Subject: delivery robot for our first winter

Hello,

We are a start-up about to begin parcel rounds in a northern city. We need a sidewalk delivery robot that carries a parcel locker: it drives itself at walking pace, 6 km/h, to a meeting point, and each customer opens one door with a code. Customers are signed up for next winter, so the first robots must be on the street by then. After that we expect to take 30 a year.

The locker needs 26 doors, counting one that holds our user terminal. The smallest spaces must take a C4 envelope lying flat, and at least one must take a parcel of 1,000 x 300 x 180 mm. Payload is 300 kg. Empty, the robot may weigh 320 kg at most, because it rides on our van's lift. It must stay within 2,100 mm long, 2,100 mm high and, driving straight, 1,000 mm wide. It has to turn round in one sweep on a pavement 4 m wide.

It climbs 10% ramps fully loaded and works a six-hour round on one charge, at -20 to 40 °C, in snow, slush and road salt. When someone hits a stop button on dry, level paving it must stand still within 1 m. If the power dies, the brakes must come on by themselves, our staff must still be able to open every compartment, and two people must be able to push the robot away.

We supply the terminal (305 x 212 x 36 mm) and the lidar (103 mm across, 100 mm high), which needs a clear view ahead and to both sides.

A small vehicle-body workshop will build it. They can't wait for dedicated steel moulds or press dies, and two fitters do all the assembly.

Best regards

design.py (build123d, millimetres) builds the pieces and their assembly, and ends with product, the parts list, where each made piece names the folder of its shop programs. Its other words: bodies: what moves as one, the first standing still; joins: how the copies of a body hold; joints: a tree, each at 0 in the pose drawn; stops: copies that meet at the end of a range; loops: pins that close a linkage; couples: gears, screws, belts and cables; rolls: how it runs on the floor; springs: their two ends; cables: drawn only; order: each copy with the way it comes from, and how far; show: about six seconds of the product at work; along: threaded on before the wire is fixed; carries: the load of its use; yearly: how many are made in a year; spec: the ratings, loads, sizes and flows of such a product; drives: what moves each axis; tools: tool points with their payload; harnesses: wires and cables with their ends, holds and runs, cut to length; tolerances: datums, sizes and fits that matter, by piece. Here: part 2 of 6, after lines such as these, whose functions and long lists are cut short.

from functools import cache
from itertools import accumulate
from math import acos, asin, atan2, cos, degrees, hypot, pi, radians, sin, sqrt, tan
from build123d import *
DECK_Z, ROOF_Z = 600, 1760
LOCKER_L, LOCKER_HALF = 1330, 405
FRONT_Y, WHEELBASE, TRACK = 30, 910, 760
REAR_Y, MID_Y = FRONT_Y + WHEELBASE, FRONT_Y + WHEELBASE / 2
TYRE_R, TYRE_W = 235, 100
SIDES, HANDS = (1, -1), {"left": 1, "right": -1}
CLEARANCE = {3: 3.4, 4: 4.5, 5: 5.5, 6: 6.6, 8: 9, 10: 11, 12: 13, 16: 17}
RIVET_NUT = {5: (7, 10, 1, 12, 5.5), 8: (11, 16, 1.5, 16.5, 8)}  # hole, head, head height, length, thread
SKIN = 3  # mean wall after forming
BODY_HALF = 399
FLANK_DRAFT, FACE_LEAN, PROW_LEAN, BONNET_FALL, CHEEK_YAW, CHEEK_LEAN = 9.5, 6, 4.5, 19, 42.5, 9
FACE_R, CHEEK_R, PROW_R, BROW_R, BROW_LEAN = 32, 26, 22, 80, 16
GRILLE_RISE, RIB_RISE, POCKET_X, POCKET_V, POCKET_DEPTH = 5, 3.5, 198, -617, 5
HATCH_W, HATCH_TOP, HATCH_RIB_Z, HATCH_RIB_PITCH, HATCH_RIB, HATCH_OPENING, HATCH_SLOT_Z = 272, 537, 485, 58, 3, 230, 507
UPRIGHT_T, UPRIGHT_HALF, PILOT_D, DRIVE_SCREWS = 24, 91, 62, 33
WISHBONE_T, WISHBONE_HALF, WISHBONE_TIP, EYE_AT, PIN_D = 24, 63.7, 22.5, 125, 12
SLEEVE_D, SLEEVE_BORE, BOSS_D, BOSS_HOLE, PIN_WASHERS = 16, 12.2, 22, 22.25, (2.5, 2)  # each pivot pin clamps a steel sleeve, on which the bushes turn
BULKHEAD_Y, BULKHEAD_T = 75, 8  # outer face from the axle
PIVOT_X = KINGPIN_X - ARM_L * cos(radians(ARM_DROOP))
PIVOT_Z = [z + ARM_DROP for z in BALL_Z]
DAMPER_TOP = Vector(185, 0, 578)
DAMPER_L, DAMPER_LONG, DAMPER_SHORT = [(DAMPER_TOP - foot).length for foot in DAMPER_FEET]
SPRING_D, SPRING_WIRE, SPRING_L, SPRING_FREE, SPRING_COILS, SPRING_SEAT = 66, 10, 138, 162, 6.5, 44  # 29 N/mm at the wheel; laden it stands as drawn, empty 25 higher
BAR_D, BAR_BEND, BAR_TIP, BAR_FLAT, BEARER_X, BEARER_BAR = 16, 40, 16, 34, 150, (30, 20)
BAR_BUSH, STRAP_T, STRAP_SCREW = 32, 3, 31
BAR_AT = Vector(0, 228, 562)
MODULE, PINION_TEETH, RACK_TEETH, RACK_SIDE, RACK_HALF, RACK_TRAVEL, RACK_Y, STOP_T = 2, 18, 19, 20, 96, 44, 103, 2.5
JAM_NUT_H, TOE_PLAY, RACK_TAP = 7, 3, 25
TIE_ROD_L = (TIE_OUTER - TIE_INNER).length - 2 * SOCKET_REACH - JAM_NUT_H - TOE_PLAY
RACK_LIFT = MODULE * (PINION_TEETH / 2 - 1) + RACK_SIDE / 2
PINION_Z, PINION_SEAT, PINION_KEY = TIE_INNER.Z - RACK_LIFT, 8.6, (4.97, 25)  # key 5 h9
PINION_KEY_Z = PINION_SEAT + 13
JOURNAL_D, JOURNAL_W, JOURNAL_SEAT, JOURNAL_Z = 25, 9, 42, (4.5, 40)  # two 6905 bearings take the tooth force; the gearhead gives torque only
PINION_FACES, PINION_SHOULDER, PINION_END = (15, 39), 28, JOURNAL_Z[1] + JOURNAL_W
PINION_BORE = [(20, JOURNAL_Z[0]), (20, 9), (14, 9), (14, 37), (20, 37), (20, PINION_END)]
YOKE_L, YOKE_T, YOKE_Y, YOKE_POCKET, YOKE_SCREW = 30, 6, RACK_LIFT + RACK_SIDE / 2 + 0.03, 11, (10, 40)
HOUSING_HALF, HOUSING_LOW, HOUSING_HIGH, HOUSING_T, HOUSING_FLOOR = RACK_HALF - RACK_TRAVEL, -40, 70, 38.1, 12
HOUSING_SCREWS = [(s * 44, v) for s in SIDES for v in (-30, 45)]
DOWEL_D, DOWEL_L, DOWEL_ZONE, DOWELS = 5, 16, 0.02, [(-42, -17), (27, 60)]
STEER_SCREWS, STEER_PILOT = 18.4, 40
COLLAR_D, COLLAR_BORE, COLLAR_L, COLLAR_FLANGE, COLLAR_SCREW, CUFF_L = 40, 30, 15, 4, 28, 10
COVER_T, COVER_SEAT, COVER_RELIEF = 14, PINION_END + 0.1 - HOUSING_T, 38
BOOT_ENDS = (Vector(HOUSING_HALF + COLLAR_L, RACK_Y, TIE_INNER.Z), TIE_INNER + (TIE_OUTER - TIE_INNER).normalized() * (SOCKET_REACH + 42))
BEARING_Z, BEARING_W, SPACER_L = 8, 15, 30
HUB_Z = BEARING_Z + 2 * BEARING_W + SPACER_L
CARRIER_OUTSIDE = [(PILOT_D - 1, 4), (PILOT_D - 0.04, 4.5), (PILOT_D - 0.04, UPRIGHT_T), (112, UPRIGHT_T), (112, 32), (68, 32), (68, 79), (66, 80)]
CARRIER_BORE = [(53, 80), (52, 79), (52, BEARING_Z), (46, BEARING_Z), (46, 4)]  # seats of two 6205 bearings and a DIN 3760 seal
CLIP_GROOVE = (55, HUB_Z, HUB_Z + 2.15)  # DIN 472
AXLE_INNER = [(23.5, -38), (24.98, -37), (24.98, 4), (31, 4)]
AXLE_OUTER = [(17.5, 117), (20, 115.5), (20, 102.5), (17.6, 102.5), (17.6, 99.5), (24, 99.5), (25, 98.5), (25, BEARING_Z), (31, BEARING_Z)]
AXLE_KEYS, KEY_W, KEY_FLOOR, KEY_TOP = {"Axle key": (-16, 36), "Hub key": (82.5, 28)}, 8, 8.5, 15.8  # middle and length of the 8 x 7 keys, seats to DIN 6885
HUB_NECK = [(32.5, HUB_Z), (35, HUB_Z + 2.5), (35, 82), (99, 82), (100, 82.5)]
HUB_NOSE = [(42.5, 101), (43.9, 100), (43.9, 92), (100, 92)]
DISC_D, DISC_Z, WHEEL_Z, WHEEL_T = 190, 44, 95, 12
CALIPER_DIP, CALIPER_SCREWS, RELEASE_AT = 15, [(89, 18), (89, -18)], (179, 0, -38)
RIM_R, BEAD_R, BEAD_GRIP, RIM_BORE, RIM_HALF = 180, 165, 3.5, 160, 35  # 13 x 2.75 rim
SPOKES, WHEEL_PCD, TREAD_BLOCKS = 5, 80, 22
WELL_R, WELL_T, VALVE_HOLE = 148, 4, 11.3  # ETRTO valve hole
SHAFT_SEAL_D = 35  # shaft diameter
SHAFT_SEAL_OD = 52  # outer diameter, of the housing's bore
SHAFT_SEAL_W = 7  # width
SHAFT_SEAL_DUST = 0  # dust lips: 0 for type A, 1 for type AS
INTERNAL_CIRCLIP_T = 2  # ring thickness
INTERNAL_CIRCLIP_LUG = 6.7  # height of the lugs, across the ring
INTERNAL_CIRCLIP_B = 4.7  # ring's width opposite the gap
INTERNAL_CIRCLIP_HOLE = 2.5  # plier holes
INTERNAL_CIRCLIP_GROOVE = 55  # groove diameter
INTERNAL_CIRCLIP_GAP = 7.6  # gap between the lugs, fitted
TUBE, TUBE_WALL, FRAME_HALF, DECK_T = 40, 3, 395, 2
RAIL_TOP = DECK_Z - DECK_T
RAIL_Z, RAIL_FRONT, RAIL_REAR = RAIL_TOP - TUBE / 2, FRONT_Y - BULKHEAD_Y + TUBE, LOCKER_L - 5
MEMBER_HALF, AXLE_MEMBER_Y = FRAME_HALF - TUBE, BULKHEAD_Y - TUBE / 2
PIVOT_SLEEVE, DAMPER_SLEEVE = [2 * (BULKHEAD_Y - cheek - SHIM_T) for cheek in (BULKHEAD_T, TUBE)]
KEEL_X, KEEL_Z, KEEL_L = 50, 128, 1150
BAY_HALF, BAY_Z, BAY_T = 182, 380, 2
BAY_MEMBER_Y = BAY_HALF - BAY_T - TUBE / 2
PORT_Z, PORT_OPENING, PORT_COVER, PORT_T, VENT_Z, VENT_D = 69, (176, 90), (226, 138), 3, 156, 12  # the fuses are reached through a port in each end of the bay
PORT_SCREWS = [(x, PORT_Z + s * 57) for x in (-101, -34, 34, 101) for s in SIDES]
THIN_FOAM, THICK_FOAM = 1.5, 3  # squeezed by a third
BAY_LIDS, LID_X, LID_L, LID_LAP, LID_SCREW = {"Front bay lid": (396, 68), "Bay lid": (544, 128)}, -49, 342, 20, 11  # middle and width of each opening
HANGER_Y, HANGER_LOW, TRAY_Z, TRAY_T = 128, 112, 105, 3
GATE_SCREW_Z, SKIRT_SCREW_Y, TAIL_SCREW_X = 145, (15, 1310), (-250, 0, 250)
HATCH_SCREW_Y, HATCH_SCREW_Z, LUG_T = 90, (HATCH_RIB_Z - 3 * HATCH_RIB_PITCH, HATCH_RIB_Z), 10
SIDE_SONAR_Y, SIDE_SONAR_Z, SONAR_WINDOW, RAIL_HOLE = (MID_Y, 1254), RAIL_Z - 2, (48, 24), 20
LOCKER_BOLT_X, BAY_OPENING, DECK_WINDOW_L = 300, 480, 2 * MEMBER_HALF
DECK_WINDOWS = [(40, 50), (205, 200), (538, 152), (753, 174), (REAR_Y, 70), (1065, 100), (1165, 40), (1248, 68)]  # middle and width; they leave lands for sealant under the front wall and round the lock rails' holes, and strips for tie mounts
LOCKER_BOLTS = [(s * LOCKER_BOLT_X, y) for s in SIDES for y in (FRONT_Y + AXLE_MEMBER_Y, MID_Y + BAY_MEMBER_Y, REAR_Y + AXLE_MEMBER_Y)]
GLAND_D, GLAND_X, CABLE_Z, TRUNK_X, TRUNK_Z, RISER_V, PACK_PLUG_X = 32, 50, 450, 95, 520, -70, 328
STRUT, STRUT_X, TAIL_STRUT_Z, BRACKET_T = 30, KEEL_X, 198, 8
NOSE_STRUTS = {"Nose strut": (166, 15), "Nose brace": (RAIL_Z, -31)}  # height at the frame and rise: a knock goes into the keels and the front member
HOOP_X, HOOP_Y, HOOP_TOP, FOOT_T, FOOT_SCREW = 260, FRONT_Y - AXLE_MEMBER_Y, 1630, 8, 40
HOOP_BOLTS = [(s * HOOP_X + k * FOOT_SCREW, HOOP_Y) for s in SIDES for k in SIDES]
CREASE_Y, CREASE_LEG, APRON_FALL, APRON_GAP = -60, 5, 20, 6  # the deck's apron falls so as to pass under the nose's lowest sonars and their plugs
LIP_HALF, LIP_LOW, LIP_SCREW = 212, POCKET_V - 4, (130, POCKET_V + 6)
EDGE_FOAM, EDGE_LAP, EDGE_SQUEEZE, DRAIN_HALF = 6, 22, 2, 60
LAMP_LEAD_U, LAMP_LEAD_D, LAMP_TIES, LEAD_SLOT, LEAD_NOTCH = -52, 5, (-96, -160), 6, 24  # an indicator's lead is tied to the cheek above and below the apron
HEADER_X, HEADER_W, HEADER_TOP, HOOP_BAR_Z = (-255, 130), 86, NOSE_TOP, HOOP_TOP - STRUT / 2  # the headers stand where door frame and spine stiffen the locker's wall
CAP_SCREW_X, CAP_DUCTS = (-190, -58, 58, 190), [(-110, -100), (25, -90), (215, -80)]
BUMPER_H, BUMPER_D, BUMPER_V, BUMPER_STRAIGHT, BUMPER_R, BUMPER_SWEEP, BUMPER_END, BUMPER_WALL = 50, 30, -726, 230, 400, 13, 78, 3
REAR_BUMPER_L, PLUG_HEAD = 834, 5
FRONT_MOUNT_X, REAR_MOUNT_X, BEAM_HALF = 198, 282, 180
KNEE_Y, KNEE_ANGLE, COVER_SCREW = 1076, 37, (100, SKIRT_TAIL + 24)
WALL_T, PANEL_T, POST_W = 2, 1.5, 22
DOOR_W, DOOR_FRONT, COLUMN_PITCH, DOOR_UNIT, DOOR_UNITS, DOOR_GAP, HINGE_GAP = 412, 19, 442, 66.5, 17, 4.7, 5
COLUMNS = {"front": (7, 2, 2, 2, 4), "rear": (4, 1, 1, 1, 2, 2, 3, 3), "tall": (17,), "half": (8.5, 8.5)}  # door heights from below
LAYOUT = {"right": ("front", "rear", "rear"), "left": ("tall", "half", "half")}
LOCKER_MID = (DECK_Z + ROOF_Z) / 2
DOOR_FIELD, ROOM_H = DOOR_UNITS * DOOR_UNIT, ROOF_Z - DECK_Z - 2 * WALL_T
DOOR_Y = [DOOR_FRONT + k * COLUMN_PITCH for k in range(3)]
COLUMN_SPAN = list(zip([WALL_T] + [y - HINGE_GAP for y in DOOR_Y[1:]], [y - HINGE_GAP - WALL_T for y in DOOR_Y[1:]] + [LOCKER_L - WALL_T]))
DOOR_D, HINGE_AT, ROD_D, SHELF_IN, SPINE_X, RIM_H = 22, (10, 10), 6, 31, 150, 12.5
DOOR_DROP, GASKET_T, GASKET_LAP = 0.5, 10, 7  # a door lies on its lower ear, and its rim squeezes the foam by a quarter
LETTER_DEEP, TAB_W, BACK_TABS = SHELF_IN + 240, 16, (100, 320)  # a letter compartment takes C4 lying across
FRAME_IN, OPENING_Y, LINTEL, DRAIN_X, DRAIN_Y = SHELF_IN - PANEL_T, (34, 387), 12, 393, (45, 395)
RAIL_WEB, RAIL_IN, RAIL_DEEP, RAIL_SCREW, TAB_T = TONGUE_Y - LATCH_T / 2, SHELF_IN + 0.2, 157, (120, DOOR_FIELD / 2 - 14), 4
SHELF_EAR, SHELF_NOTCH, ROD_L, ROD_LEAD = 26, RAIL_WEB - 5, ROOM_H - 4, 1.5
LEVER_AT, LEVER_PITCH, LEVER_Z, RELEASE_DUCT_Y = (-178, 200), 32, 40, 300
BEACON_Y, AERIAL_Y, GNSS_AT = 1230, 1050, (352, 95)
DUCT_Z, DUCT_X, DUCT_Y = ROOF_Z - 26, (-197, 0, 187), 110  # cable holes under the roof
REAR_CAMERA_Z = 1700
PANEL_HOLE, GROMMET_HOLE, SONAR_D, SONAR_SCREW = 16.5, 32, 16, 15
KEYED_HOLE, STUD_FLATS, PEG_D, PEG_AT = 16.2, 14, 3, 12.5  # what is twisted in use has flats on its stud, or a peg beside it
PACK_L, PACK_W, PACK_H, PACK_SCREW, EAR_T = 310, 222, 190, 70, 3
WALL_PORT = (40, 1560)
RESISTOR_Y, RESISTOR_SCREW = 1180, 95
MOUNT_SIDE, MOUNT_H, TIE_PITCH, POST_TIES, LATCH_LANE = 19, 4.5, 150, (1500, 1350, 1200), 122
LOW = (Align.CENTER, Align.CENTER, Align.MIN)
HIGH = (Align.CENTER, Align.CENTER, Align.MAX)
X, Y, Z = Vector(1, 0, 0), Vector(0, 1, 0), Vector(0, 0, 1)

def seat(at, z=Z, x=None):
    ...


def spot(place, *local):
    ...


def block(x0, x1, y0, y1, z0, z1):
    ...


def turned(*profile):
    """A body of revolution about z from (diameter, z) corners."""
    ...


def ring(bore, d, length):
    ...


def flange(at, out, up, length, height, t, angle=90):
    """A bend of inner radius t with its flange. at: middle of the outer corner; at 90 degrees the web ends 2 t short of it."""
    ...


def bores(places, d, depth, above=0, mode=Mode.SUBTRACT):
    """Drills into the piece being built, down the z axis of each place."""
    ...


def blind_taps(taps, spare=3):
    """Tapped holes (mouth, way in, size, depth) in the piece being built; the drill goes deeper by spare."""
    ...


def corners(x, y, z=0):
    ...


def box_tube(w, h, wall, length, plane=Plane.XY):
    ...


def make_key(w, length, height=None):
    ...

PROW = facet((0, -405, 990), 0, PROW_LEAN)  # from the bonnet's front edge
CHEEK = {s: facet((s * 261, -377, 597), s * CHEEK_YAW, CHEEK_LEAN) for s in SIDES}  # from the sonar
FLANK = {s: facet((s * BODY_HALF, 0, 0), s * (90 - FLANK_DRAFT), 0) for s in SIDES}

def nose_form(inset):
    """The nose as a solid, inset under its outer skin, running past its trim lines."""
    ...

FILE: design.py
def make_damper_body():
    """Both damper parts count z from the lower eye; the piston meets the ends of the bore."""
    with BuildPart() as body:
        Cylinder(11, 19.4, rotation=(90, 0, 0))
        low, high = 100 - (DAMPER_L - DAMPER_SHORT), 110 + DAMPER_LONG - DAMPER_L
        add(turned((0, 8), (15, 8), (15, 25), (36, 31), (36, 146), (12.06, 146), (12.06, high), (28, high), (28, low), (0, low)))
        Cylinder(5.02, 20, rotation=(90, 0, 0), mode=Mode.SUBTRACT)
    return body.part


def make_damper_rod():
    top = SPRING_SEAT + SPRING_L
    with BuildPart() as rod:
        add(turned((0, 100), (27.92, 100), (27.92, 110), (12, 110), (12, top - 5), (45, top - 5), (45, top), (SPRING_D, top), (SPRING_D, top + 4), (16, top + 9), (16, DAMPER_L - 4), (0, DAMPER_L - 4)))
        with Locations(seat((0, 0, DAMPER_L), Y)):
            Cylinder(13, DAMPER_SLEEVE - 0.6)
            Cylinder(SLEEVE_D / 2 + 0.03, 80, mode=Mode.SUBTRACT)
    return rod.part


def make_spring_seat():
    return turned((36, -7), (SPRING_D - 8, -7), (SPRING_D, -3), (SPRING_D, 0), (45, 0), (45, 5), (36, 5))


def make_coil_spring():
    return ring(SPRING_D - 2 * SPRING_WIRE, SPRING_D, SPRING_L)


# Steering
def make_tie_rod():
    return turned((14, 0), (19, 0), (20, 0.5), (20, TIE_ROD_L - 0.5), (19, TIE_ROD_L), (14, TIE_ROD_L), (14, TIE_ROD_L - 28), (12, TIE_ROD_L - 28), (12, 28), (14, 28))


def make_rack():
    """Along x, with its teeth toward -z and a gap in the middle."""
    gap = lambda depth: pi * MODULE / 4 + 0.04 - depth * tan(radians(20))
    line = MODULE - RACK_SIDE / 2
    with BuildPart() as rack:
        Box(2 * RACK_HALF, RACK_SIDE, RACK_SIDE)
        with BuildSketch(Plane.XZ), GridLocations(pi * MODULE, 1, RACK_TEETH, 1):
            Polygon(*[(s * gap(d), line + d) for s, d in ((-1, -MODULE), (1, -MODULE), (1, 1.25 * MODULE), (-1, 1.25 * MODULE))], align=None)
        extrude(amount=RACK_SIDE, both=True, mode=Mode.SUBTRACT)
        with Locations(*[seat((s * RACK_HALF, 0, 0), X * -s) for s in SIDES]):
            add(turned((0, 0), (12, 0), (12, RACK_TAP), (10.3, RACK_TAP), (10.3, RACK_TAP + 5), (0, RACK_TAP + 8.1)), mode=Mode.SUBTRACT)
    return rack.part


def make_pinion():
    pitch_r = MODULE * PINION_TEETH / 2
    base_r, root_r = pitch_r * cos(radians(20)), pitch_r - 1.25 * MODULE
    involute = lambda r: sqrt((r / base_r) ** 2 - 1) - atan2(sqrt(r * r - base_r * base_r), base_r)
    half = lambda r: (pi * MODULE / 4 - 0.04) / pitch_r + involute(pitch_r) - involute(max(r, base_r))
    polar = lambda r, s: (r * cos(half(r)), s * r * sin(half(r)))
    radii = [base_r + (pitch_r + MODULE - base_r) * (k / 4) ** 1.5 for k in range(5)]
    with BuildSketch() as tooth:
        with BuildLine():
            for s in SIDES:
                Spline(*[polar(r, s) for r in radii])
            Line(polar(radii[-1], 1), polar(radii[-1], -1))
            Polyline(polar(base_r, 1), polar(root_r - 0.5, 1), polar(root_r - 0.5, -1), polar(base_r, -1))
        make_face()
    inner, outer = JOURNAL_Z[0] + JOURNAL_W, JOURNAL_Z[1]
    with BuildPart() as pinion:
        with BuildSketch(Plane.XY.offset(PINION_FACES[0])):
            Circle(root_r)
            with PolarLocations(0, PINION_TEETH):
                add(tooth.sketch)
            Circle(JOURNAL_D / 2, mode=Mode.SUBTRACT)
        extrude(amount=PINION_FACES[1] - PINION_FACES[0])
        add(turned((JOURNAL_D, JOURNAL_Z[0]), (JOURNAL_D, inner), (PINION_SHOULDER, inner), (PINION_SHOULDER, outer), (JOURNAL_D, outer), (JOURNAL_D, PINION_END), *PINION_BORE[::-1]))
        add(block(0, 9.3, -2.5, 2.5, 0, PINION_END), mode=Mode.SUBTRACT)  # DIN 6885 keyway
    return pinion.part


YOKE_TAP = seat((0, HOUSING_HIGH, RACK_Y - BULKHEAD_Y), Y)


def make_rack_yoke():
    """A greased pad behind the mesh; its screw takes up the play."""
    with BuildPart() as yoke:
        Box(YOKE_L, YOKE_T, RACK_SIDE)
    return yoke.part


def make_rack_housing():
    """The pinion's axis is z; z = 0 lies on the bulkhead."""
    with BuildPart() as housing:
        with BuildSketch(), Locations((0, (HOUSING_LOW + HOUSING_HIGH) / 2)):
            RectangleRounded(2 * HOUSING_HALF, HOUSING_HIGH - HOUSING_LOW, 8)
        extrude(amount=HOUSING_T)
        with Locations((0, RACK_LIFT, HOUSING_T)):
            Box(3 * HOUSING_HALF, RACK_SIDE + 0.2, RACK_SIDE + 0.2, align=HIGH, mode=Mode.SUBTRACT)
        bores([(0, 0, HOUSING_T)], 64, HOUSING_T - HOUSING_FLOOR)
        bores([(0, 0, HOUSING_FLOOR)], JOURNAL_SEAT, HOUSING_FLOOR - JOURNAL_Z[0])
        Hole(STEER_PILOT / 2)
        with BuildSketch(Plane.XY.offset(HOUSING_T)), Locations((0, YOKE_Y)):
            RectangleRounded(YOKE_L + 0.2, 2 * YOKE_POCKET, YOKE_POCKET - YOKE_T)
        extrude(amount=-RACK_SIDE - 0.2, mode=Mode.SUBTRACT)
        with Locations(*[(*p, HOUSING_T - DOWEL_L / 2) for p in DOWELS]):
            add(turned((0, DOWEL_L), (DOWEL_D, DOWEL_L), (DOWEL_D, 0), (DOWEL_D - 0.2, 0), (DOWEL_D - 0.2, -2), (0, -3.44)), mode=Mode.SUBTRACT)
        bores(corners(STEER_SCREWS, STEER_SCREWS, HOUSING_FLOOR), CLEARANCE[5], HOUSING_FLOOR)
        with Locations(*HOUSING_SCREWS):
            Hole(CLEARANCE[6] / 2)
        blind_taps(collar_taps())
        bores([YOKE_TAP], YOKE_SCREW[0], HOUSING_HIGH - YOKE_Y)
    return housing.part


def collar_taps():
    return [((s * HOUSING_HALF, RACK_LIFT + k * COLLAR_SCREW, RACK_Y - BULKHEAD_Y), X * -s, 5, 14) for s in SIDES for k in SIDES]


def make_boot_collar():
    """Its flange lies wholly on the ends of housing and cover, bedded on flange sealant."""
    with BuildPart() as collar:
        with BuildSketch():
            RectangleRounded(2 * COLLAR_SCREW + 16, COLLAR_D, 12)
        extrude(amount=COLLAR_FLANGE)
        Cylinder(COLLAR_D / 2 - 0.5, COLLAR_L, align=LOW)
        Hole(COLLAR_BORE / 2)
        bores([(s * COLLAR_SCREW, 0, COLLAR_FLANGE) for s in SIDES], CLEARANCE[5], COLLAR_FLANGE)
    return collar.part


def make_rack_boot():
    """As fitted: z = 0 is the collar's end, and the folds lean toward the tie rod."""
    span, folds = BOOT_ENDS[1] - BOOT_ENDS[0], 8
    length = round(span.length)
    inside = [(COLLAR_D - 4, 2.5), *[(COLLAR_D - 4 + 10 * (k % 2), 8 + k * (length - 26) / (2 * folds)) for k in range(2 * folds + 1)], (20, length - 10), (20, length)]
    with BuildPart() as boot:
        add(turned((COLLAR_D - 1, -CUFF_L), (COLLAR_D + 5, -CUFF_L), (COLLAR_D + 5, 5), (COLLAR_D - 6, 5), (COLLAR_D - 6, 0), (COLLAR_D - 1, 0)))
        with Locations(Rot(0, span.get_angle(X), 0)):
            add(turned(*inside, *[(d + 5, z) for d, z in inside[::-1]]))
    return boot.part


def make_rack_cover():
    with BuildPart() as cover:
        with BuildSketch():
            with Locations((0, (HOUSING_LOW + HOUSING_HIGH) / 2)):
                RectangleRounded(2 * HOUSING_HALF - 0.4, HOUSING_HIGH - HOUSING_LOW - 0.4, 8)
            with Locations(*HOUSING_SCREWS):
                Circle(CLEARANCE[6] / 2, mode=Mode.SUBTRACT)
            with Locations(*DOWELS):
                Circle(DOWEL_D / 2, mode=Mode.SUBTRACT)
        extrude(amount=COVER_T)
        for d, depth in ((JOURNAL_SEAT, COVER_SEAT), (COVER_RELIEF, COVER_SEAT + 0.5)):
            Cylinder(d / 2, depth, align=LOW, mode=Mode.SUBTRACT)
    return cover.part


def make_steering_motor():
    with BuildPart() as motor:
        add(turned((0, -124), (56, -124), (60, -120), (60, -66), (62, -66), (62, 0), (STEER_PILOT - 0.04, 0), (STEER_PILOT - 0.04, 4), (17.06, 4), (17.06, -10), (44, -10), (44, -30), (0, -30)))
        bores(corners(STEER_SCREWS, STEER_SCREWS), 5, 9.5)
        sockets("Steering motor")
    return motor.part


def make_steering_shaft():
    with BuildPart() as shaft:
        add(turned((0, -29.9), (43, -29.9), (43, -10.1), (17, -10.1), (17, PINION_SEAT), (13.98, PINION_SEAT), (13.98, 35.5), (13, 36), (0, 36)))
        with Locations(seat((0, 4, PINION_KEY_Z), Y, Z)):
            add(make_key(*PINION_KEY), mode=Mode.SUBTRACT)
    return shaft.part


# Wheel drive
def make_bearing_carrier():
    d, z0, z1 = CLIP_GROOVE
    with BuildPart() as carrier:
        add(turned(*CARRIER_OUTSIDE, *CARRIER_BORE))
        bores([(0, 0, z1)], d, z1 - z0)
        bores(corners(DRIVE_SCREWS, DRIVE_SCREWS, 32), CLEARANCE[8], 8)
    return carrier.part


def make_axle():
    with BuildPart() as axle:
        add(turned((0, AXLE_INNER[0][1]), *AXLE_INNER, *AXLE_OUTER[::-1], (0, AXLE_OUTER[0][1])))
        for z, length in AXLE_KEYS.values():
            add(seat((KEY_FLOOR, 0, z), X, Z) * make_key(KEY_W, length), mode=Mode.SUBTRACT)
    return axle.part


def make_inner_spacer():
    return ring(26, 32, SPACER_L)


def make_outer_spacer():
    return ring(46, 51.8, SPACER_L - 0.1)


def make_hub():
    top = HUB_NOSE[0][1]
    with BuildPart() as hub:
        add(turned(*HUB_NECK, *HUB_NOSE[::-1], (25.02, top), (25.02, HUB_Z + 0.5), (26, HUB_Z)))
        add(block(0, KEY_TOP, -KEY_W / 2, KEY_W / 2, HUB_Z, top), mode=Mode.SUBTRACT)
        with PolarLocations(WHEEL_PCD / 2, SPOKES):
            Cylinder(4, top, align=LOW, mode=Mode.SUBTRACT)
    return hub.part


def make_brake_disc():
    with BuildPart() as disc:
        add(turned((44, WHEEL_Z), (44, WHEEL_Z - 3), (102, WHEEL_Z - 3), (102, DISC_Z), (DISC_D, DISC_Z), (DISC_D, DISC_Z + 4), (107, DISC_Z + 4), (107, WHEEL_Z)))
        with PolarLocations(WHEEL_PCD / 2, SPOKES):
            Cylinder(CLEARANCE[8] / 2, WHEEL_Z, align=LOW, mode=Mode.SUBTRACT)
    return disc.part


def make_brake_caliper():
    """x runs out from the axle: the jaw, a bridge past the upright, and the coil housing inboard."""
    with BuildPart() as caliper:
        with BuildSketch(Plane.XY.offset(-66)), Locations((143, 0)):
            RectangleRounded(72, 84, 28)
        extrude(amount=56)
        fillet(caliper.edges().filter_by(Plane.XY), 8)
        add(block(108, 132, -20, 20, -14, UPRIGHT_T))
        with BuildSketch(Plane.XY.offset(UPRIGHT_T)), Locations((105, 0)):
            RectangleRounded(58, 60, 8)
        extrude(amount=38)
        bores([(0, 0, DISC_Z + 4.4)], DISC_D + 4, 4.8)
        bores([(*p, UPRIGHT_T + 14) for p in CALIPER_SCREWS], 8, 14)
        bores([seat(RELEASE_AT, X)], 10.06, 14)
    return caliper.part


def make_brake_release():
    """A quarter turn lays its cam past centre and holds the pads off, so that a dead robot can be pushed.
    The cam also opens a switch in the caliper; the four lie in series with a safety relay's coil, so that no drive is enabled meanwhile."""
    with BuildPart() as lever:
        add(turned((0, -13.9), (10, -13.9), (10, 0.1), (18, 0.1), (18, 6), (0, 6)))
        with BuildSketch(Plane.XY.offset(4)):
            SlotOverall(52, 9)
        extrude(amount=12)
    return lever.part


def make_gearbox_case():
    with BuildPart() as case:
        with BuildSketch():
            RectangleRounded(84, 84, 9)
        extrude(amount=-15)
        Cylinder(40, 66, align=HIGH)
        Cylinder(PILOT_D / 2 - 0.02, 3, align=LOW)
        add(turned((0, 3), (40.06, 3), (40.06, -28), (66, -28), (66, -60), (14, -60), (14, -66), (0, -66)), mode=Mode.SUBTRACT)
        bores(corners(DRIVE_SCREWS, DRIVE_SCREWS), 8, 15)
    return case.part


def make_gearbox_output():
    with BuildPart() as output:
        add(turned((25, 2), (40, 2), (40, -28.1), (64, -28.1), (64, -59.9), (13, -59.9), (13, -44), (0, -44), (0, -40), (25, -40)))
        add(block(0, KEY_TOP, -KEY_W / 2, KEY_W / 2, -40, 2), mode=Mode.SUBTRACT)
    return output.part


def make_wheel_motor_stator():
    with BuildPart() as stator:
        with BuildSketch(Plane.XY.offset(-66)):
            RectangleRounded(80, 80, 14)
        extrude(amount=-74)
        with Locations((0, 0, -140)):
            Cylinder(28, 12, align=HIGH)  # encoder cap
        add(turned((0, -66), (12.06, -66), (12.06, -76), (49, -76), (49, -130), (12.06, -130), (12.06, -148), (0, -148)), mode=Mode.SUBTRACT)
        sockets("Wheel motor stator")
    return stator.part


def make_wheel_motor_rotor():
    return turned((0, -45), (12, -45), (12, -76.2), (48, -76.2), (48, -129.8), (12, -129.8), (12, -146), (0, -146))


def make_wheel_centre():
    """Five spokes that fork toward a ring, which is welded into the rim."""
    with BuildSketch() as between:
        with BuildLine():
            Polyline((143, 36), (92, 48), (50, 17), (50, -17), (92, -48), (143, -36))
            ThreePointArc((143, -36), (151, 0), (143, 36))
        make_face()
        fillet(between.vertices().filter_by(lambda v: v.X < 100), 24)
        fillet(between.vertices().filter_by(lambda v: v.X > 140), 8)
    with BuildSketch() as fork:
        Polygon((119, 0), (148, -42), (148, 42), align=None)
        fillet(fork.vertices(), 5.5)
    with BuildPart() as centre:
        with BuildSketch():
            Circle(RIM_BORE - 0.1)
            with PolarLocations(0, SPOKES, 180 / SPOKES):
                add(between.sketch, mode=Mode.SUBTRACT)
            with PolarLocations(0, SPOKES):
                add(fork.sketch, mode=Mode.SUBTRACT)
            Circle(22, mode=Mode.SUBTRACT)
            with PolarLocations(WHEEL_PCD / 2, SPOKES):
                Circle(CLEARANCE[8] / 2, mode=Mode.SUBTRACT)
        extrude(amount=WHEEL_T)
    return centre.part


def make_rim():
    outside = [(2 * RIM_R, RIM_HALF + 4), (2 * RIM_R, RIM_HALF), (2 * BEAD_R, RIM_HALF), (2 * BEAD_R, 17), (2 * (WELL_R + WELL_T), 9)]
    inside = [(2 * WELL_R, 11), (2 * RIM_BORE, 20), (2 * RIM_BORE, RIM_HALF + 2), (2 * BEAD_R, RIM_HALF + 6), (2 * RIM_R - 4, RIM_HALF + 6)]
    half = inside + outside
    with BuildPart() as rim:
        add(turned(*half, *[(d, -z) for d, z in half[::-1]]))
        bores([VALVE], VALVE_HOLE, WELL_T + 1, 1)
    return rim.part


VALVE = Rot(0, 0, 180 / SPOKES) * seat((WELL_R, 0, 0), -X, Z)


def make_tyre_valve():
    with BuildPart() as valve:
        add(turned((0, -WELL_T - 3), (14, -WELL_T - 3), (16, -WELL_T), (VALVE_HOLE, -WELL_T), (VALVE_HOLE, 0.2), (13, 0.2), (9, 8), (9, 18), (0, 18)))
        add(seat((0, 0, 13), X) * turned((0, 0), (7, 0), (7, 26), (9.5, 26), (9, 38), (0, 38)))
    return valve.part


def make_tyre():
    shoulder, edge = TYRE_R - 16, TYRE_W / 2 - 4
    with BuildPart() as tyre:
        with BuildSketch(Plane.XZ):
            with BuildLine():
                for wall in (0, 11):
                    ThreePointArc((shoulder - wall / 2, edge - wall), (TYRE_R - wall, 0), (shoulder - wall / 2, wall - edge))
                for s in SIDES:
                    ThreePointArc((shoulder, s * edge), (203, s * TYRE_W / 2), (RIM_R + 0.5, s * RIM_HALF))
                    Polyline((RIM_R + 0.5, s * RIM_HALF), (BEAD_R - BEAD_GRIP, s * RIM_HALF), (BEAD_R - BEAD_GRIP, s * 26), (183, s * 28), (202, s * 42), (shoulder - 5.5, s * (edge - 11)))
            make_face()
        revolve(axis=Axis.Z)
        with Locations(*[Rot(0, 0, (k + 0.4 + s / 4) * 360 / TREAD_BLOCKS) * Pos(TYRE_R - 3, 0, s * 27) * Rot(0, -s * 22, 0) * Rot(s * 28, 0, 0) for k in range(TREAD_BLOCKS) for s in SIDES]):
            Box(16, 9, 50, mode=Mode.SUBTRACT)
    return tyre.part


def make_shaft_seal_seal():
    r, h, w = SHAFT_SEAL_D / 2, (SHAFT_SEAL_OD - SHAFT_SEAL_D) / 2, SHAFT_SEAL_W  # h is the room between shaft and housing
    ring = [(0.93, 0), (1, 0.1), (1, 0.9), (0.93, 1), (0.76, 1), (0.72, 0.95), (0.72, 0.28)]
    # the lip touches the shaft at 0.72 of the width: steep (45 deg) on the oil side, shallow (25 deg) on the air side
    lip = [(0.3, 0.28), (0.25, 0.42), (0.3, 0.56), (0.3, 0.76), (0.36, 0.8), (0.36, 0.88), (0.3, 0.95), (0.23, 0.95), (0, 0.72), (0.205, 0.28), (0.22, 0)]
    with BuildPart() as seal:
        with BuildSketch(Plane.XZ):
            with BuildLine():
                Polyline(*[(r + a * h, b * w) for a, b in ring], *[(r + a * w, b * w) for a, b in lip], close=True)
            make_face()
            with Locations((r + 0.34 * w, 0.66 * w)):
                Circle(0.07 * w)  # the garter spring, in its groove, a little to the air side of the edge
            if SHAFT_SEAL_DUST:
                with BuildLine():
                    Polyline(*[(r + a * w, b * w) for a, b in [(0.25, 0.02), (0.25, 0.2), (0, 0.1), (0, 0.04)]], close=True)
                make_face()
        revolve(axis=Axis.Z)
    return seal.part


def make_internal_circlip_ring():
    outer = INTERNAL_CIRCLIP_GROOVE / 2  # it presses on the groove's floor
    reach, across = outer - INTERNAL_CIRCLIP_LUG + INTERNAL_CIRCLIP_HOLE, INTERNAL_CIRCLIP_GAP / 2 + INTERNAL_CIRCLIP_HOLE  # a plier hole from the middle of the ring, and of the gap
    turn = asin(across / reach)
    with BuildPart() as ring:
        with BuildSketch() as flat:
            Circle(outer + INTERNAL_CIRCLIP_B)
            with Locations((0, -0.2 * INTERNAL_CIRCLIP_B)):
                Circle(outer - 0.8 * INTERNAL_CIRCLIP_B, mode=Mode.SUBTRACT)  # off centre: the ring thins towards its lugs
            with Locations(Location((0, 0, 0), (0, 0, degrees(turn)))):
                with Locations((-INTERNAL_CIRCLIP_GAP / 4, -outer)):
                    Rectangle(2 * INTERNAL_CIRCLIP_HOLE + INTERNAL_CIRCLIP_GAP / 2, 2 * INTERNAL_CIRCLIP_LUG)
            mirror(about=Plane.YZ)
            Circle(outer, mode=Mode.INTERSECT)
            Rectangle(INTERNAL_CIRCLIP_GAP, 2 * outer, align=(Align.CENTER, Align.MAX), mode=Mode.SUBTRACT)
            fillet(flat.vertices(), 0.2 * INTERNAL_CIRCLIP_B)
            with Locations(*[(side * across, -reach * cos(turn)) for side in (-1, 1)]):
                Circle(INTERNAL_CIRCLIP_HOLE / 2, mode=Mode.SUBTRACT)  # for the pliers
        extrude(amount=INTERNAL_CIRCLIP_T)
    return ring.part


# Frame
BRACKET = PROW.offset(-POCKET_DEPTH - SKIN)  # front face of the bumper bracket
TAIL = Plane((0, RAIL_REAR + 1, 0), x_dir=-X, z_dir=Y)  # inner face of the rear cover
APRON = Plane((0, CREASE_Y, DECK_Z)).rotated((APRON_FALL, 0, 0))  # upper face of the deck's apron, from its crease
LIP_TOP, LIP_ANGLE = Axis(APRON.origin, APRON.y_dir).intersect(BRACKET.offset(-BRACKET_T)), 90 - PROW_LEAN - APRON_FALL
RISER, LIP_SCREWS = APRON * Pos(-TRUNK_X, RISER_V), [BRACKET * Pos(s * LIP_SCREW[0], LIP_SCREW[1], -BRACKET_T - DECK_T) * Rot(180, 0, 0) for s in SIDES]


def make_side_rail(side=1):
    middle = (RAIL_FRONT + RAIL_REAR) / 2
    with BuildPart() as rail:
        add(box_tube(TUBE, TUBE, TUBE_WALL, RAIL_REAR - RAIL_FRONT, Plane.XZ.offset(-middle)))
        bores([seat((side * TUBE / 2, y, 0), X * side) for y in SKIRT_SCREW_Y], RIVET_NUT[5][0], TUBE_WALL)
        with BuildSketch(Plane.YZ), Locations(*[(y, SIDE_SONAR_Z - RAIL_Z) for y in SIDE_SONAR_Y]):
            SlotOverall(*SONAR_WINDOW)
        extrude(amount=side * TUBE, mode=Mode.SUBTRACT)
        bores([seat((-side * TUBE / 2, y, SIDE_SONAR_Z - RAIL_Z), X * -side) for y in SIDE_SONAR_Y], RAIL_HOLE, TUBE_WALL)
    return rail.part


def cross_member(half, bolts=(), dampers=False, screws=()):
    with BuildPart() as member:
        add(box_tube(TUBE, TUBE, TUBE_WALL, 2 * half, Plane.YZ))
        if bolts:
            bores([(s * x, 0, TUBE / 2) for x in bolts for s in SIDES], RIVET_NUT[8][0], TUBE_WALL)
        if dampers:
            bores([seat((s * DAMPER_TOP.X, TUBE / 2, 0), Y) for s in SIDES], BOSS_HOLE, TUBE)
        if screws:
            bores([seat((x, TUBE / 2, 0), Y) for x in screws], RIVET_NUT[5][0], TUBE_WALL)
    return member.part


def make_member_boss():
    """Welded through a cross member and dressed flush, then drilled and reamed in line with its partner."""
    with BuildPart() as boss:
        Cylinder(BOSS_D / 2, TUBE)
        Hole(PIN_D / 2)
    return boss.part


def make_bar_bearer():
    """y from the axle, z from the deck's underside."""
    w, h = BEARER_BAR
    with BuildPart() as bearer:
        add(block(-w / 2, w / 2, BULKHEAD_Y, WHEELBASE / 2 - BAY_HALF + BAY_T, -h, 0))
        bores([(0, BAR_AT.Y + s * STRAP_SCREW) for s in SIDES], 8, h)
    return bearer.part


def make_front_member():
    return cross_member(FRAME_HALF - 10, (HOOP_X - FOOT_SCREW, HOOP_X + FOOT_SCREW), True)


def make_axle_member():
    return cross_member(MEMBER_HALF, (LOCKER_BOLT_X,), True)


def make_bay_member():
    return cross_member(MEMBER_HALF, (LOCKER_BOLT_X,))


def make_tail_member():
    return cross_member(MEMBER_HALF, screws=TAIL_SCREW_X)


def make_keel():
    return box_tube(TUBE, TUBE, TUBE_WALL, KEEL_L, Plane.XZ)


LUG_TAP = ((0, 0, 0), -X, 5, 10)


def make_hanger():
    top = RAIL_TOP - TUBE
    with BuildPart() as hanger:
        add(box_tube(30, 20, 2, top - HANGER_LOW, Plane.XY.offset((top + HANGER_LOW) / 2)))
        bores([seat((15, 0, GATE_SCREW_Z), X)], RIVET_NUT[5][0], 2)
    return hanger.part


def make_hatch_lug():
    """x outward from the rib of the hatch that bears on it, y from the screw toward the hanger; its shoulder backs the skirt."""
    root, shoulder = HANGER_Y - 10 - HATCH_SCREW_Y, -HATCH_RIB - SKIN
    with BuildPart() as lug:
        with BuildSketch():
            Polygon((0, -8), (0, 8), (shoulder, 8), (shoulder, root), (-22, root), (-18, -8), align=None)
        extrude(amount=LUG_T / 2, both=True)
        blind_taps([LUG_TAP])
    return lug.part

def bulkhead(inner):
    """x across, y up from the ground. The inner one carries the steering unit, the outer one the cable glands."""
    low, top = KEEL_Z + TUBE / 2, RAIL_TOP - TUBE
    half = [(KEEL_X + TUBE / 2 + 0.2, low), (KEEL_X + TUBE / 2 + 0.2, 116), (138, 128), (138, 166), (85, 190), (85, 345), (138, 372), (138, 470), (215, top - 14), (215, top)]
    with BuildPart() as plate:
        with BuildSketch() as plan:
            Polygon(*half, *[(-x, y) for x, y in half[::-1]], align=None)
            fillet(plan.vertices().filter_by(lambda v: 80 < abs(v.X) < 200), 12)
            with Locations(*[(s * PIVOT_X, z) for s in SIDES for z in PIVOT_Z]):
                Circle(PIN_D / 2, mode=Mode.SUBTRACT)
            with Locations(*[(x, CABLE_Z) for x in (-GLAND_X, 0, GLAND_X)], (TRUNK_X, TRUNK_Z), (-TRUNK_X, TRUNK_Z)):
                Circle(GROMMET_HOLE / 2, mode=Mode.SUBTRACT)
            with Locations((0, 205), (0, PINION_Z), (0, 390), (0, 510)):
                Circle(32, mode=Mode.SUBTRACT)
            if inner:
                with Locations(*[(x, PINION_Z + v) for x, v in HOUSING_SCREWS]):
                    Circle(3, mode=Mode.SUBTRACT)
            else:
                with Locations((GLAND_X, CABLE_Z), (-GLAND_X, CABLE_Z)):
                    Circle(GLAND_D / 2 + 0.3, mode=Mode.SUBTRACT)
        extrude(amount=BULKHEAD_T)
    return plate.part


def make_inner_bulkhead():
    return bulkhead(True)


def make_outer_bulkhead():
    return bulkhead(False)


def make_battery_tray():
    t, inner, half = TRAY_T, KEEL_X + TUBE / 2, HANGER_Y + 10 + TRAY_T
    with BuildPart() as tray:
        add(block(inner + 2 * t, FRAME_HALF, 2 * t - half, half - 2 * t, 0, t))
        add([flange(((inner + 14 + FRAME_HALF) / 2, s * half, 0), Y * s, Z, FRAME_HALF - inner - 14, 60, t) for s in SIDES])
        add(flange((inner, 0, 0), -X, Z, 2 * half - 28, BAY_Z - TRAY_Z, t))
        bores([(x, s * 100, t) for x in (120, 340) for s in SIDES], 12, t)  # drains
    return tray.part


def make_battery_gate():
    with BuildPart() as gate:
        with BuildSketch():
            with Locations((0, -3)):
                RectangleRounded(2 * HANGER_Y + 28, 74, 6)
            with Locations(*[(s * x, 0) for s in SIDES for x in (HANGER_Y, PACK_SCREW)]):
                Circle(3.3, mode=Mode.SUBTRACT)
        extrude(amount=3)
    return gate.part


def make_bay():
    """A box that is welded to members and rails and shut by the locker's floor; the origin is the middle of its own floor's upper face."""
    t = BAY_T
    with BuildPart() as bay:
        Box(2 * MEMBER_HALF, 2 * (BAY_HALF - 2 * t), t, align=HIGH)
        add([flange((0, s * BAY_HALF, -t), Y * s, Z, 2 * MEMBER_HALF, RAIL_Z - BAY_Z, t) for s in SIDES])
        wall = lambda x, z: [seat((x, s * BAY_HALF, z - BAY_Z - t), Y * s) for s in SIDES]
        bores([p for x in (-GLAND_X, 0, GLAND_X) for p in wall(x, CABLE_Z)], GLAND_D, t)
        bores([*wall(-TRUNK_X, TRUNK_Z), wall(TRUNK_X, TRUNK_Z)[0], (PACK_PLUG_X, 0, 0), (-PACK_PLUG_X, 0, 0)], GROMMET_HOLE, t)
        mounting_holes(BAY_UNITS, t)
    return bay.part


def make_bay_end():
    """y up from the bay's floor, z outward from its outer face."""
    half, member = BAY_HALF - BAY_T, RAIL_TOP - TUBE - BAY_Z - BAY_T
    side = [(half, 0), (half, member), (half - TUBE, member), (half - TUBE, member + 6)]
    with BuildPart() as wall:
        with BuildSketch() as plan:
            Polygon(*side, *[(-x, y) for x, y in side[::-1]], align=None)
            fillet(plan.vertices().group_by(Axis.Y)[0], BAY_T + 0.5)
            with Locations((0, PORT_Z)):
                RectangleRounded(*PORT_OPENING, 10, mode=Mode.SUBTRACT)
        extrude(amount=-BAY_T)
        bores(PORT_SCREWS, RIVET_NUT[5][0], BAY_T)
        bores([(0, VENT_Z)], VENT_D, BAY_T)
    return wall.part


def port_plate(t, hole, opening=None):
    with BuildPart() as plate:
        with BuildSketch(), Locations((0, PORT_Z)):
            RectangleRounded(*PORT_COVER, 10)
            if opening:
                RectangleRounded(*opening, 10, mode=Mode.SUBTRACT)
        extrude(amount=t)
        bores(PORT_SCREWS, hole, 0, t)
    return plate.part


def make_port_cover():
    return port_plate(PORT_T, 6)


def make_port_gasket():
    """The rivet nuts' heads limit its squeeze."""
    return port_plate(THIN_FOAM, RIVET_NUT[5][1] + 1, PORT_OPENING)


def make_controller_gasket():
    """Seals a controller's face to the bay's wall, round the three motor sockets."""
    with BuildPart() as gasket:
        with BuildSketch():
            RectangleRounded(2 * GLAND_X + GLAND_D + 16, GLAND_D + 16, 8)
            with GridLocations(GLAND_X, 1, 3, 1):
                Circle(GLAND_D / 2, mode=Mode.SUBTRACT)
        extrude(amount=THICK_FOAM)
    return gasket.part


def lid_screws(piece):
    y, width = BAY_LIDS[piece]
    return [(LID_X + (k / 3 - 0.5) * (LID_L + 2 * LID_SCREW), y + s * (width / 2 + LID_SCREW)) for k in range(4) for s in SIDES]


def lid_plate(piece, t, hole, ring_only=False):
    y, width = BAY_LIDS[piece]
    with BuildPart() as plate:
        with BuildSketch(), Locations((LID_X, y)):
            RectangleRounded(LID_L + 2 * LID_LAP, width + 2 * LID_LAP, 9)
            if ring_only:
                RectangleRounded(LID_L, width, 10, mode=Mode.SUBTRACT)
        extrude(amount=t)
        bores(lid_screws(piece), hole, 0, t)
    return plate.part


def make_bay_lid(piece="Bay lid"):
    """Two lids in the floors of the lowest right compartments open the bay from above; every unit comes out by the wider one."""
    return lid_plate(piece, PORT_T, 6)


def make_lid_gasket(piece="Bay lid"):
    return lid_plate(piece, THIN_FOAM, RIVET_NUT[5][1] + 1, True)


def apron_corners(rear, inset=0):
    """The apron's left corners from rear to front, in its own plane. Its edge follows flank and cheek, and is notched beside the lip for the indicator's lead."""
    flank, cheek = (wall.offset(-SKIN - APRON_GAP - inset) for wall in (FLANK[1], CHEEK[1]))
    front = APRON.to_local_coords(LIP_TOP).Y + 2 * DECK_T * tan(radians(LIP_ANGLE / 2)) + inset
    across = lambda v: Axis(APRON.from_local_coords((0, v)), X)
    points = across(rear).intersect(flank), APRON.intersect(flank).intersect(cheek), across(front + LEAD_NOTCH).intersect(cheek)
    return [(p.X, p.Y) for p in map(APRON.to_local_coords, points)] + [(LIP_HALF - inset, v) for v in (front + LEAD_NOTCH, front)]


def make_deck():
    """Bedded on sealant. Its apron is the nose's floor, and keeps the wheels' spray out; the lip, screwed to the nose bracket, carries it and shields the drain."""
    t, edge = DECK_T, apron_corners(-CREASE_LEG)
    root = edge[0][0]
    with BuildPart() as apron:
        with BuildSketch(APRON) as slope:
            Polygon(*edge[::-1], *[(-x, y) for x, y in edge], align=None)
            fillet(slope.vertices().group_by(Axis.Y)[2], CHEEK_R - SKIN - APRON_GAP)
            fillet(slope.vertices().group_by(Axis.Y)[1], 6)
        extrude(amount=-t)
        add(flange(APRON.origin, -Y, -Z, 2 * root, CREASE_LEG, t, APRON_FALL))
        add(flange(LIP_TOP, -APRON.y_dir, -APRON.z_dir, 2 * LIP_HALF, PROW.to_local_coords(LIP_TOP).Y - LIP_LOW, t, LIP_ANGLE))
        bores([RISER], GROMMET_HOLE, t)
        bores(LIP_SCREWS, 6.5, t)
    with BuildPart() as deck:
        with BuildSketch() as plan:
            half = [(root, CREASE_Y + 2 * t * tan(radians(APRON_FALL / 2))), (BODY_HALF - 9, 0), (BODY_HALF - 1, 20), (BODY_HALF - 1, LOCKER_L - 2)]
            Polygon(*half, *[(-x, y) for x, y in half[::-1]], align=None)
            fillet(plan.vertices().filter_by(lambda v: v.Y > CREASE_Y / 2), 6)
            with Locations(*LOCKER_BOLTS, *HOOP_BOLTS):
                Circle(RIVET_NUT[8][1] / 2 + 0.5, mode=Mode.SUBTRACT)
            with Locations(*drains()):
                Rectangle(14, 16, mode=Mode.SUBTRACT)
            with Locations((0, MID_Y)):
                RectangleRounded(BAY_OPENING, 2 * BAY_MEMBER_Y, 10, mode=Mode.SUBTRACT)  # the locker's floor shuts the bay, on a bead of sealant round this opening
            for y, width in DECK_WINDOWS:  # lightened where the locker's floor covers it
                with Locations((0, y)):
                    RectangleRounded(DECK_WINDOW_L, width, 15, mode=Mode.SUBTRACT)
        extrude(amount=t)
        add(Pos(0, 0, -RAIL_TOP) * apron.part)
    return deck.part


def make_apron_seal():
    """Closed-cell foam on the apron's edge, cut to the nose's ribbed wall. The gap between the two drains and vents the nose, in front of the lip."""
    top, inner = APRON.offset(EDGE_FOAM), apron_corners(0, EDGE_LAP)
    wall = top.to_local_coords(section(nose_form(SKIN), top).face())
    lead = Axis(CHEEK[1].from_local_coords((LAMP_LEAD_U, 0, -SKIN - MOUNT_H - LAMP_LEAD_D / 2)), CHEEK[1].y_dir)
    with BuildPart() as seal:
        with BuildSketch():
            add(wall)
            offset(amount=EDGE_SQUEEZE)
            patch(DRAIN_HALF, BODY_HALF, -LOCKER_L, 0, Mode.INTERSECT)
            Polygon(*inner[::-1], *[(-x, y) for x, y in inner], align=None, mode=Mode.SUBTRACT)
            with Locations(top.to_local_coords(lead.intersect(top)) - Y * LEAD_NOTCH / 2):  # the lead slides in with the nose
                SlotCenterToCenter(LEAD_NOTCH, LEAD_SLOT, rotation=90, mode=Mode.SUBTRACT)
        extrude(amount=EDGE_FOAM / 2, both=True)
    return seal.part


def make_deck_seal():
    """Carries the apron's seal on from the crease to the locker's wall."""
    ends = CREASE_Y - EDGE_SQUEEZE, 0
    outer, inner = ([(Axis((0, y, 0), X).intersect(FLANK[1].offset(grow - SKIN)).X, y) for y in ends] for grow in (EDGE_SQUEEZE, -APRON_GAP - EDGE_LAP))
    with BuildPart() as seal:
        with BuildSketch():
            Polygon(*outer, *inner[::-1], align=None)
        extrude(amount=EDGE_FOAM / 2, both=True)
    return seal.part


def nose_strut_root(piece):
    z, rise = NOSE_STRUTS[piece]
    return Pos(0, FRONT_Y - BULKHEAD_Y, z) * Rot(-rise, 0, 0)


def nose_strut_cuts(piece):
    """The faces of the frame and of the bracket or its beam, seen from the strut, which runs toward -y."""
    front = BRACKET.offset(-BRACKET_T - TUBE * (piece == "Nose strut"))
    return [Plane(nose_strut_root(piece).inverse() * plane.location) for plane in (Plane((0, FRONT_Y - BULKHEAD_Y, 0), z_dir=Y), front)]


def tail_knee_root(side):
    return Pos(side * (STRUT_X + STRUT / 2), KNEE_Y, TAIL_STRUT_Z) * Rot(0, 0, 180 - side * KNEE_ANGLE) * Rot(0, side * 90, 0)


def tail_knee_cuts():
    """A knee runs from the side of a tail strut to the bracket, beside the bumper's mount."""
    return [Plane(tail_knee_root(1).inverse() * plane.location) for plane in (Plane((STRUT_X + STRUT / 2, 0, 0), z_dir=-X), TAIL.offset(-BRACKET_T))]


def make_strut(cuts):
    with BuildPart() as strut:
        add(box_tube(STRUT, STRUT, 2, 1200, Plane.XZ))
        for plane in cuts:
            split(bisect_by=plane, keep=Keep.BOTTOM)
    return strut.part


def make_bumper_beam():
    """Backs the nose bracket from the struts out to the bumper's mounts."""
    return box_tube(TUBE, TUBE, TUBE_WALL, 2 * BEAM_HALF, Plane.YZ)


def make_tail_strut():
    start, end = REAR_Y + BULKHEAD_Y, TAIL.origin.Y - BRACKET_T
    with BuildPart() as strut:
        add(box_tube(STRUT, STRUT, 2, end - start, Plane((0, (start + end) / 2, TAIL_STRUT_Z), z_dir=Y)))
        bores([(0, RESISTOR_Y + s * RESISTOR_SCREW, TAIL_STRUT_Z + STRUT / 2) for s in SIDES], RIVET_NUT[5][0], 2)
    return strut.part


def bumper_bracket(half, mount, *screws):
    with BuildPart() as bracket:
        with BuildSketch() as plan:
            Polygon(*half, *[(-x, y) for x, y in half[::-1]], align=None)
            fillet(plan.vertices(), 10)
            for (x, y), d in ((mount, CLEARANCE[8]), *[(screw, 5) for screw in screws]):
                with Locations((x, y), (-x, y)):
                    Circle(d / 2, mode=Mode.SUBTRACT)
        extrude(amount=-BRACKET_T)
    return bracket.part


def make_nose_bracket():
    return bumper_bracket([(POCKET_X + 14, v) for v in (BUMPER_V - BUMPER_H / 2, POCKET_V + 16)], (FRONT_MOUNT_X, BUMPER_V), (POCKET_X, POCKET_V), LIP_SCREW)


def make_tail_bracket():
    (x, z), wing = COVER_SCREW, [(REAR_MOUNT_X + 16, TAIL_STRUT_Z + rise) for rise in (-21, 21)]
    return bumper_bracket([*wing, (x + 40, TAIL_STRUT_Z + 21), (x + 12, z + 16)], (REAR_MOUNT_X, TAIL_STRUT_Z), COVER_SCREW)


def bumper_end(side):
    """Where the front bumper's tube ends, looking out of it."""
    return Pos(side * BUMPER_STRAIGHT, 0, -BUMPER_R) * Rot(0, side * BUMPER_SWEEP, 0) * Pos(side * BUMPER_END, 0, BUMPER_R) * Rot(0, side * 90, 0)


def make_front_bumper():
    """x across, y up, z forward, from the middle of the tube."""
    with BuildPart() as bumper:
        with BuildLine() as path:
            for s in SIDES:
                knee = spot(bumper_end(s), 0, 0, -BUMPER_END)
                Line(bumper_end(s).position, knee)
                TangentArc((s * BUMPER_STRAIGHT, 0, 0), knee, tangent=X * s)
            Line((-BUMPER_STRAIGHT, 0, 0), (BUMPER_STRAIGHT, 0, 0))
        with BuildSketch(Plane(bumper_end(1))):
            RectangleRounded(BUMPER_D, BUMPER_H, BUMPER_WALL)
            Rectangle(BUMPER_D - 2 * BUMPER_WALL, BUMPER_H - 2 * BUMPER_WALL, mode=Mode.SUBTRACT)
        sweep(path=path.wire())
        bores([seat((s * FRONT_MOUNT_X, 0, -BUMPER_D / 2), -Z) for s in SIDES], RIVET_NUT[8][0], BUMPER_WALL)
    return bumper.part


def make_rear_bumper():
    with BuildPart() as bumper:
        add(box_tube(STRUT, STRUT, BUMPER_WALL, REAR_BUMPER_L, Plane.YZ))
        bores([seat((s * REAR_MOUNT_X, 0, -STRUT / 2), -Z) for s in SIDES], RIVET_NUT[8][0], BUMPER_WALL)
    return bumper.part


def make_tube_plug(w, h, wall):
    with BuildPart() as plug:
        Box(w, h, PLUG_HEAD, align=LOW)
        fillet(plug.edges() - plug.edges().group_by(Axis.Z)[0], wall)
        Box(w - 2 * wall, h - 2 * wall, 12, align=HIGH)
        Box(w - 2 * wall - 4, h - 2 * wall - 4, 12, align=HIGH, mode=Mode.SUBTRACT)
    return plug.part


def make_hoop_foot():
    with BuildPart() as foot:
        with BuildSketch():
            RectangleRounded(2 * FOOT_SCREW + 30, TUBE + 4, 5)
            Circle(5, mode=Mode.SUBTRACT)  # vent
            with GridLocations(2 * FOOT_SCREW, 1, 2, 1):
                Circle(5, mode=Mode.SUBTRACT)
        extrude(amount=FOOT_T)
    return foot.part


def make_hoop_post():
    low, top = DECK_Z + FOOT_T, HOOP_TOP - STRUT
    return box_tube(STRUT, STRUT, 2, top - low, Plane.XY.offset((low + top) / 2))


def make_hoop_bar():
    with BuildPart() as bar:
        add(box_tube(STRUT, STRUT, 2, 2 * HOOP_X + STRUT, Plane.YZ))
        bores([*[(x, 0, STRUT / 2) for x in CAP_SCREW_X], *[seat((x, STRUT / 2, 0), Y) for x in HEADER_X]], 6.5, STRUT)
    return bar.part


def make_hoop_pad():
    """Fills the gap between the hoop's bar and the locker's wall."""
    with BuildPart() as pad:
        Box(25, 25, -HOOP_Y - STRUT / 2, align=HIGH)
        Hole(4)
    return pad.part


def make_equipment_plate():
    """x across, y up from the ground, z forward from its front face."""
    with BuildPart() as plate:
        with BuildSketch(), Locations((0, 875)):
            RectangleRounded(2 * HOOP_X + 10, 420, 8)
        extrude(amount=-2)
        mounting_holes(PLATE_UNITS, 2)
    return plate.part


# Locker
def door_frame(side, column, z=LOCKER_MID):
    """The left side takes the right side's pieces upside down."""
    return Pos(side * LOCKER_HALF, DOOR_Y[column], z) * Rot(0, 90 + 90 * side, 0)


def door_heights(pattern):
    """Each door's size in units, and its middle above the locker's."""
    units = COLUMNS[pattern]
    return [(u, (top - u / 2) * DOOR_UNIT - DOOR_FIELD / 2) for u, top in zip(units, accumulate(units))]


def door_levels(pattern):
    """The heights of the sill, of the shelves and of the lintel, from the locker's middle."""
    return [top * DOOR_UNIT - DOOR_FIELD / 2 for top in accumulate(COLUMNS[pattern], initial=0)]


def strikers(units):
    return [-DOOR_FIELD / 4, DOOR_FIELD / 4] if units == DOOR_UNITS else [0]


def latch_heights(pattern):
    doors = door_heights(pattern)[: -1 if pattern == "front" else None]
    return [z + dz - DOOR_DROP for units, z in doors for dz in strikers(units)]


def shelves(hand, column):
    """Each shelf's height, and whether it is the floor of a letter compartment."""
    pattern = LAYOUT[hand][column]
    return [(z, units == 1) for z, units in zip(door_levels(pattern)[1:-1], COLUMNS[pattern][1:])]


def shelf_depth(side, letter):
    return LETTER_DEEP if letter else LOCKER_HALF - side * (SPINE_X + PANEL_T / 2) - PANEL_T / 2 - 0.3


def shelf_tabs(side, letter, way):
    """Where the two tabs of a shelf's front (-1) or rear (1) edge begin; those of neighbouring columns miss each other."""
    deep = shelf_depth(side, letter)
    return (SHELF_IN + 5, deep - TAB_W) if way < 0 else (RAIL_DEEP + 2, deep - 2 * TAB_W - 6)


def patch(x0, x1, y0, y1, mode=Mode.ADD):
    """A rectangle in the sketch being built."""
    with Locations(((x0 + x1) / 2, (y0 + y1) / 2)):
        add(Face.make_rect(abs(x1 - x0), abs(y1 - y0)), mode=mode)


def keyed_holes(places, depth):
    """Double-D holes in the piece being built."""
    hole = turned((0, 0), (KEYED_HOLE, 0), (KEYED_HOLE, -depth), (0, -depth)) & block(-STUD_FLATS / 2 - 0.1, STUD_FLATS / 2 + 0.1, -KEYED_HOLE, KEYED_HOLE, -depth, 0)
    add([place * hole for place in places], mode=Mode.SUBTRACT)


def locker_pan(up, holes):
    t = WALL_T
    with BuildPart() as pan:
        add(block(2 * t - LOCKER_HALF, LOCKER_HALF - 2 * t, 0, LOCKER_L, 0, up * t))
        add([flange((s * LOCKER_HALF, LOCKER_L / 2, 0), X * s, Z * up, LOCKER_L, RIM_H, t) for s in SIDES])
        for d, places in holes:
            bores(places, d, t, t)
    return pan.part


def drains():
    return [(s * DRAIN_X, y + dy) for s in SIDES for y in DOOR_Y for dy in DRAIN_Y]


def make_locker_floor():
    """The gutter in front of the door frames is drained. The lock rails go in from below; the deck, bedded on sealant, shuts their holes."""
    with BuildPart() as floor:
        add(locker_pan(1, [(10, LOCKER_BOLTS), (8, drains())]))
        for deep, front in ((RAIL_DEEP + 2, RAIL_WEB - PANEL_T - 0.3), (RAIL_SCREW[0] - 24, SHELF_NOTCH)):  # for the rail, and for its screw heads
            add([door_frame(s, c, 0) * block(SHELF_IN, deep, front, RAIL_WEB + 25, -WALL_T, WALL_T) for s in SIDES for c in range(3)], mode=Mode.SUBTRACT)
        for piece, (y, width) in BAY_LIDS.items():
            with BuildSketch(), Locations((LID_X, y)):
                RectangleRounded(LID_L, width, 10)
            extrude(amount=WALL_T, mode=Mode.SUBTRACT)
            bores(lid_screws(piece), RIVET_NUT[5][0], 0, WALL_T)
    return floor.part


def make_locker_roof():
    rods = [(s * (LOCKER_HALF - HINGE_AT[0]), y + HINGE_AT[1]) for s in SIDES for y in DOOR_Y]
    return locker_pan(-1, [(PANEL_HOLE, [(0, BEACON_Y), (0, AERIAL_Y)]), (ROD_D + 0.5, rods)])


def locker_wall(number, y, way, post, ducts=(), units=()):
    """A cross wall with its outer face at y, folded toward way into the two door posts, and slotted for the shelves' tabs."""
    t, edges = WALL_T, [(column, edge) for column, edge in ((number - 1, 1), (number, -1)) if column in range(3)]
    tabs = [(s * (LOCKER_HALF - x - TAB_W / 2), y, LOCKER_MID + z - PANEL_T / 2) for hand, s in HANDS.items() for column, edge in edges
            for z, letter in shelves(hand, column) for x in shelf_tabs(s, letter, edge)]
    with BuildPart() as wall:
        add(block(2 * t - LOCKER_HALF, LOCKER_HALF - 2 * t, y, y + way * t, DECK_Z + t, ROOF_Z - t))
        add([flange((s * LOCKER_HALF, y, LOCKER_MID), X * s, Y * way, ROOF_Z - DECK_Z - 2 * RIM_H - 1, post, t) for s in SIDES])
        for x, z, d in ducts:
            bores([seat((x, y, z), Y * -way)], d, t)
        with Locations(*tabs):
            Box(TAB_W + 0.6, 2 * t, t, align=LOW, mode=Mode.SUBTRACT)
        mounting_holes(units, t)
    return wall.part


def make_front_wall():
    """Two screws behind the terminal's door draw hoop and nose against it."""
    return locker_wall(0, 0, 1, DOOR_FRONT - HINGE_GAP, [(*WALL_PORT, GROMMET_HOLE), *[(x, HOOP_BAR_Z, 8) for x in HEADER_X]], LOCKER_UNITS)


def make_partition(number=2):
    return locker_wall(number, 0, -1, POST_W, [(x, DUCT_Z, GROMMET_HOLE) for x in DUCT_X])


def make_rear_wall():
    camera = [(0, REAR_CAMERA_Z, PANEL_HOLE), *[(s * SONAR_SCREW, REAR_CAMERA_Z, CLEARANCE[3]) for s in SIDES]]
    return locker_wall(3, LOCKER_L, -1, LOCKER_L - DOOR_Y[2] - DOOR_W - 3, camera)


def make_spine(column=0):
    front, rear = COLUMN_SPAN[column]
    with BuildPart() as spine:
        add(block(SPINE_X, SPINE_X + PANEL_T, front, rear, DECK_Z + WALL_T, ROOF_Z - WALL_T))
        if column == 0:
            bores([seat((SPINE_X, y, DUCT_Z), -X) for y in (DUCT_Y, RELEASE_DUCT_Y)], GROMMET_HOLE, PANEL_T)
    return spine.part
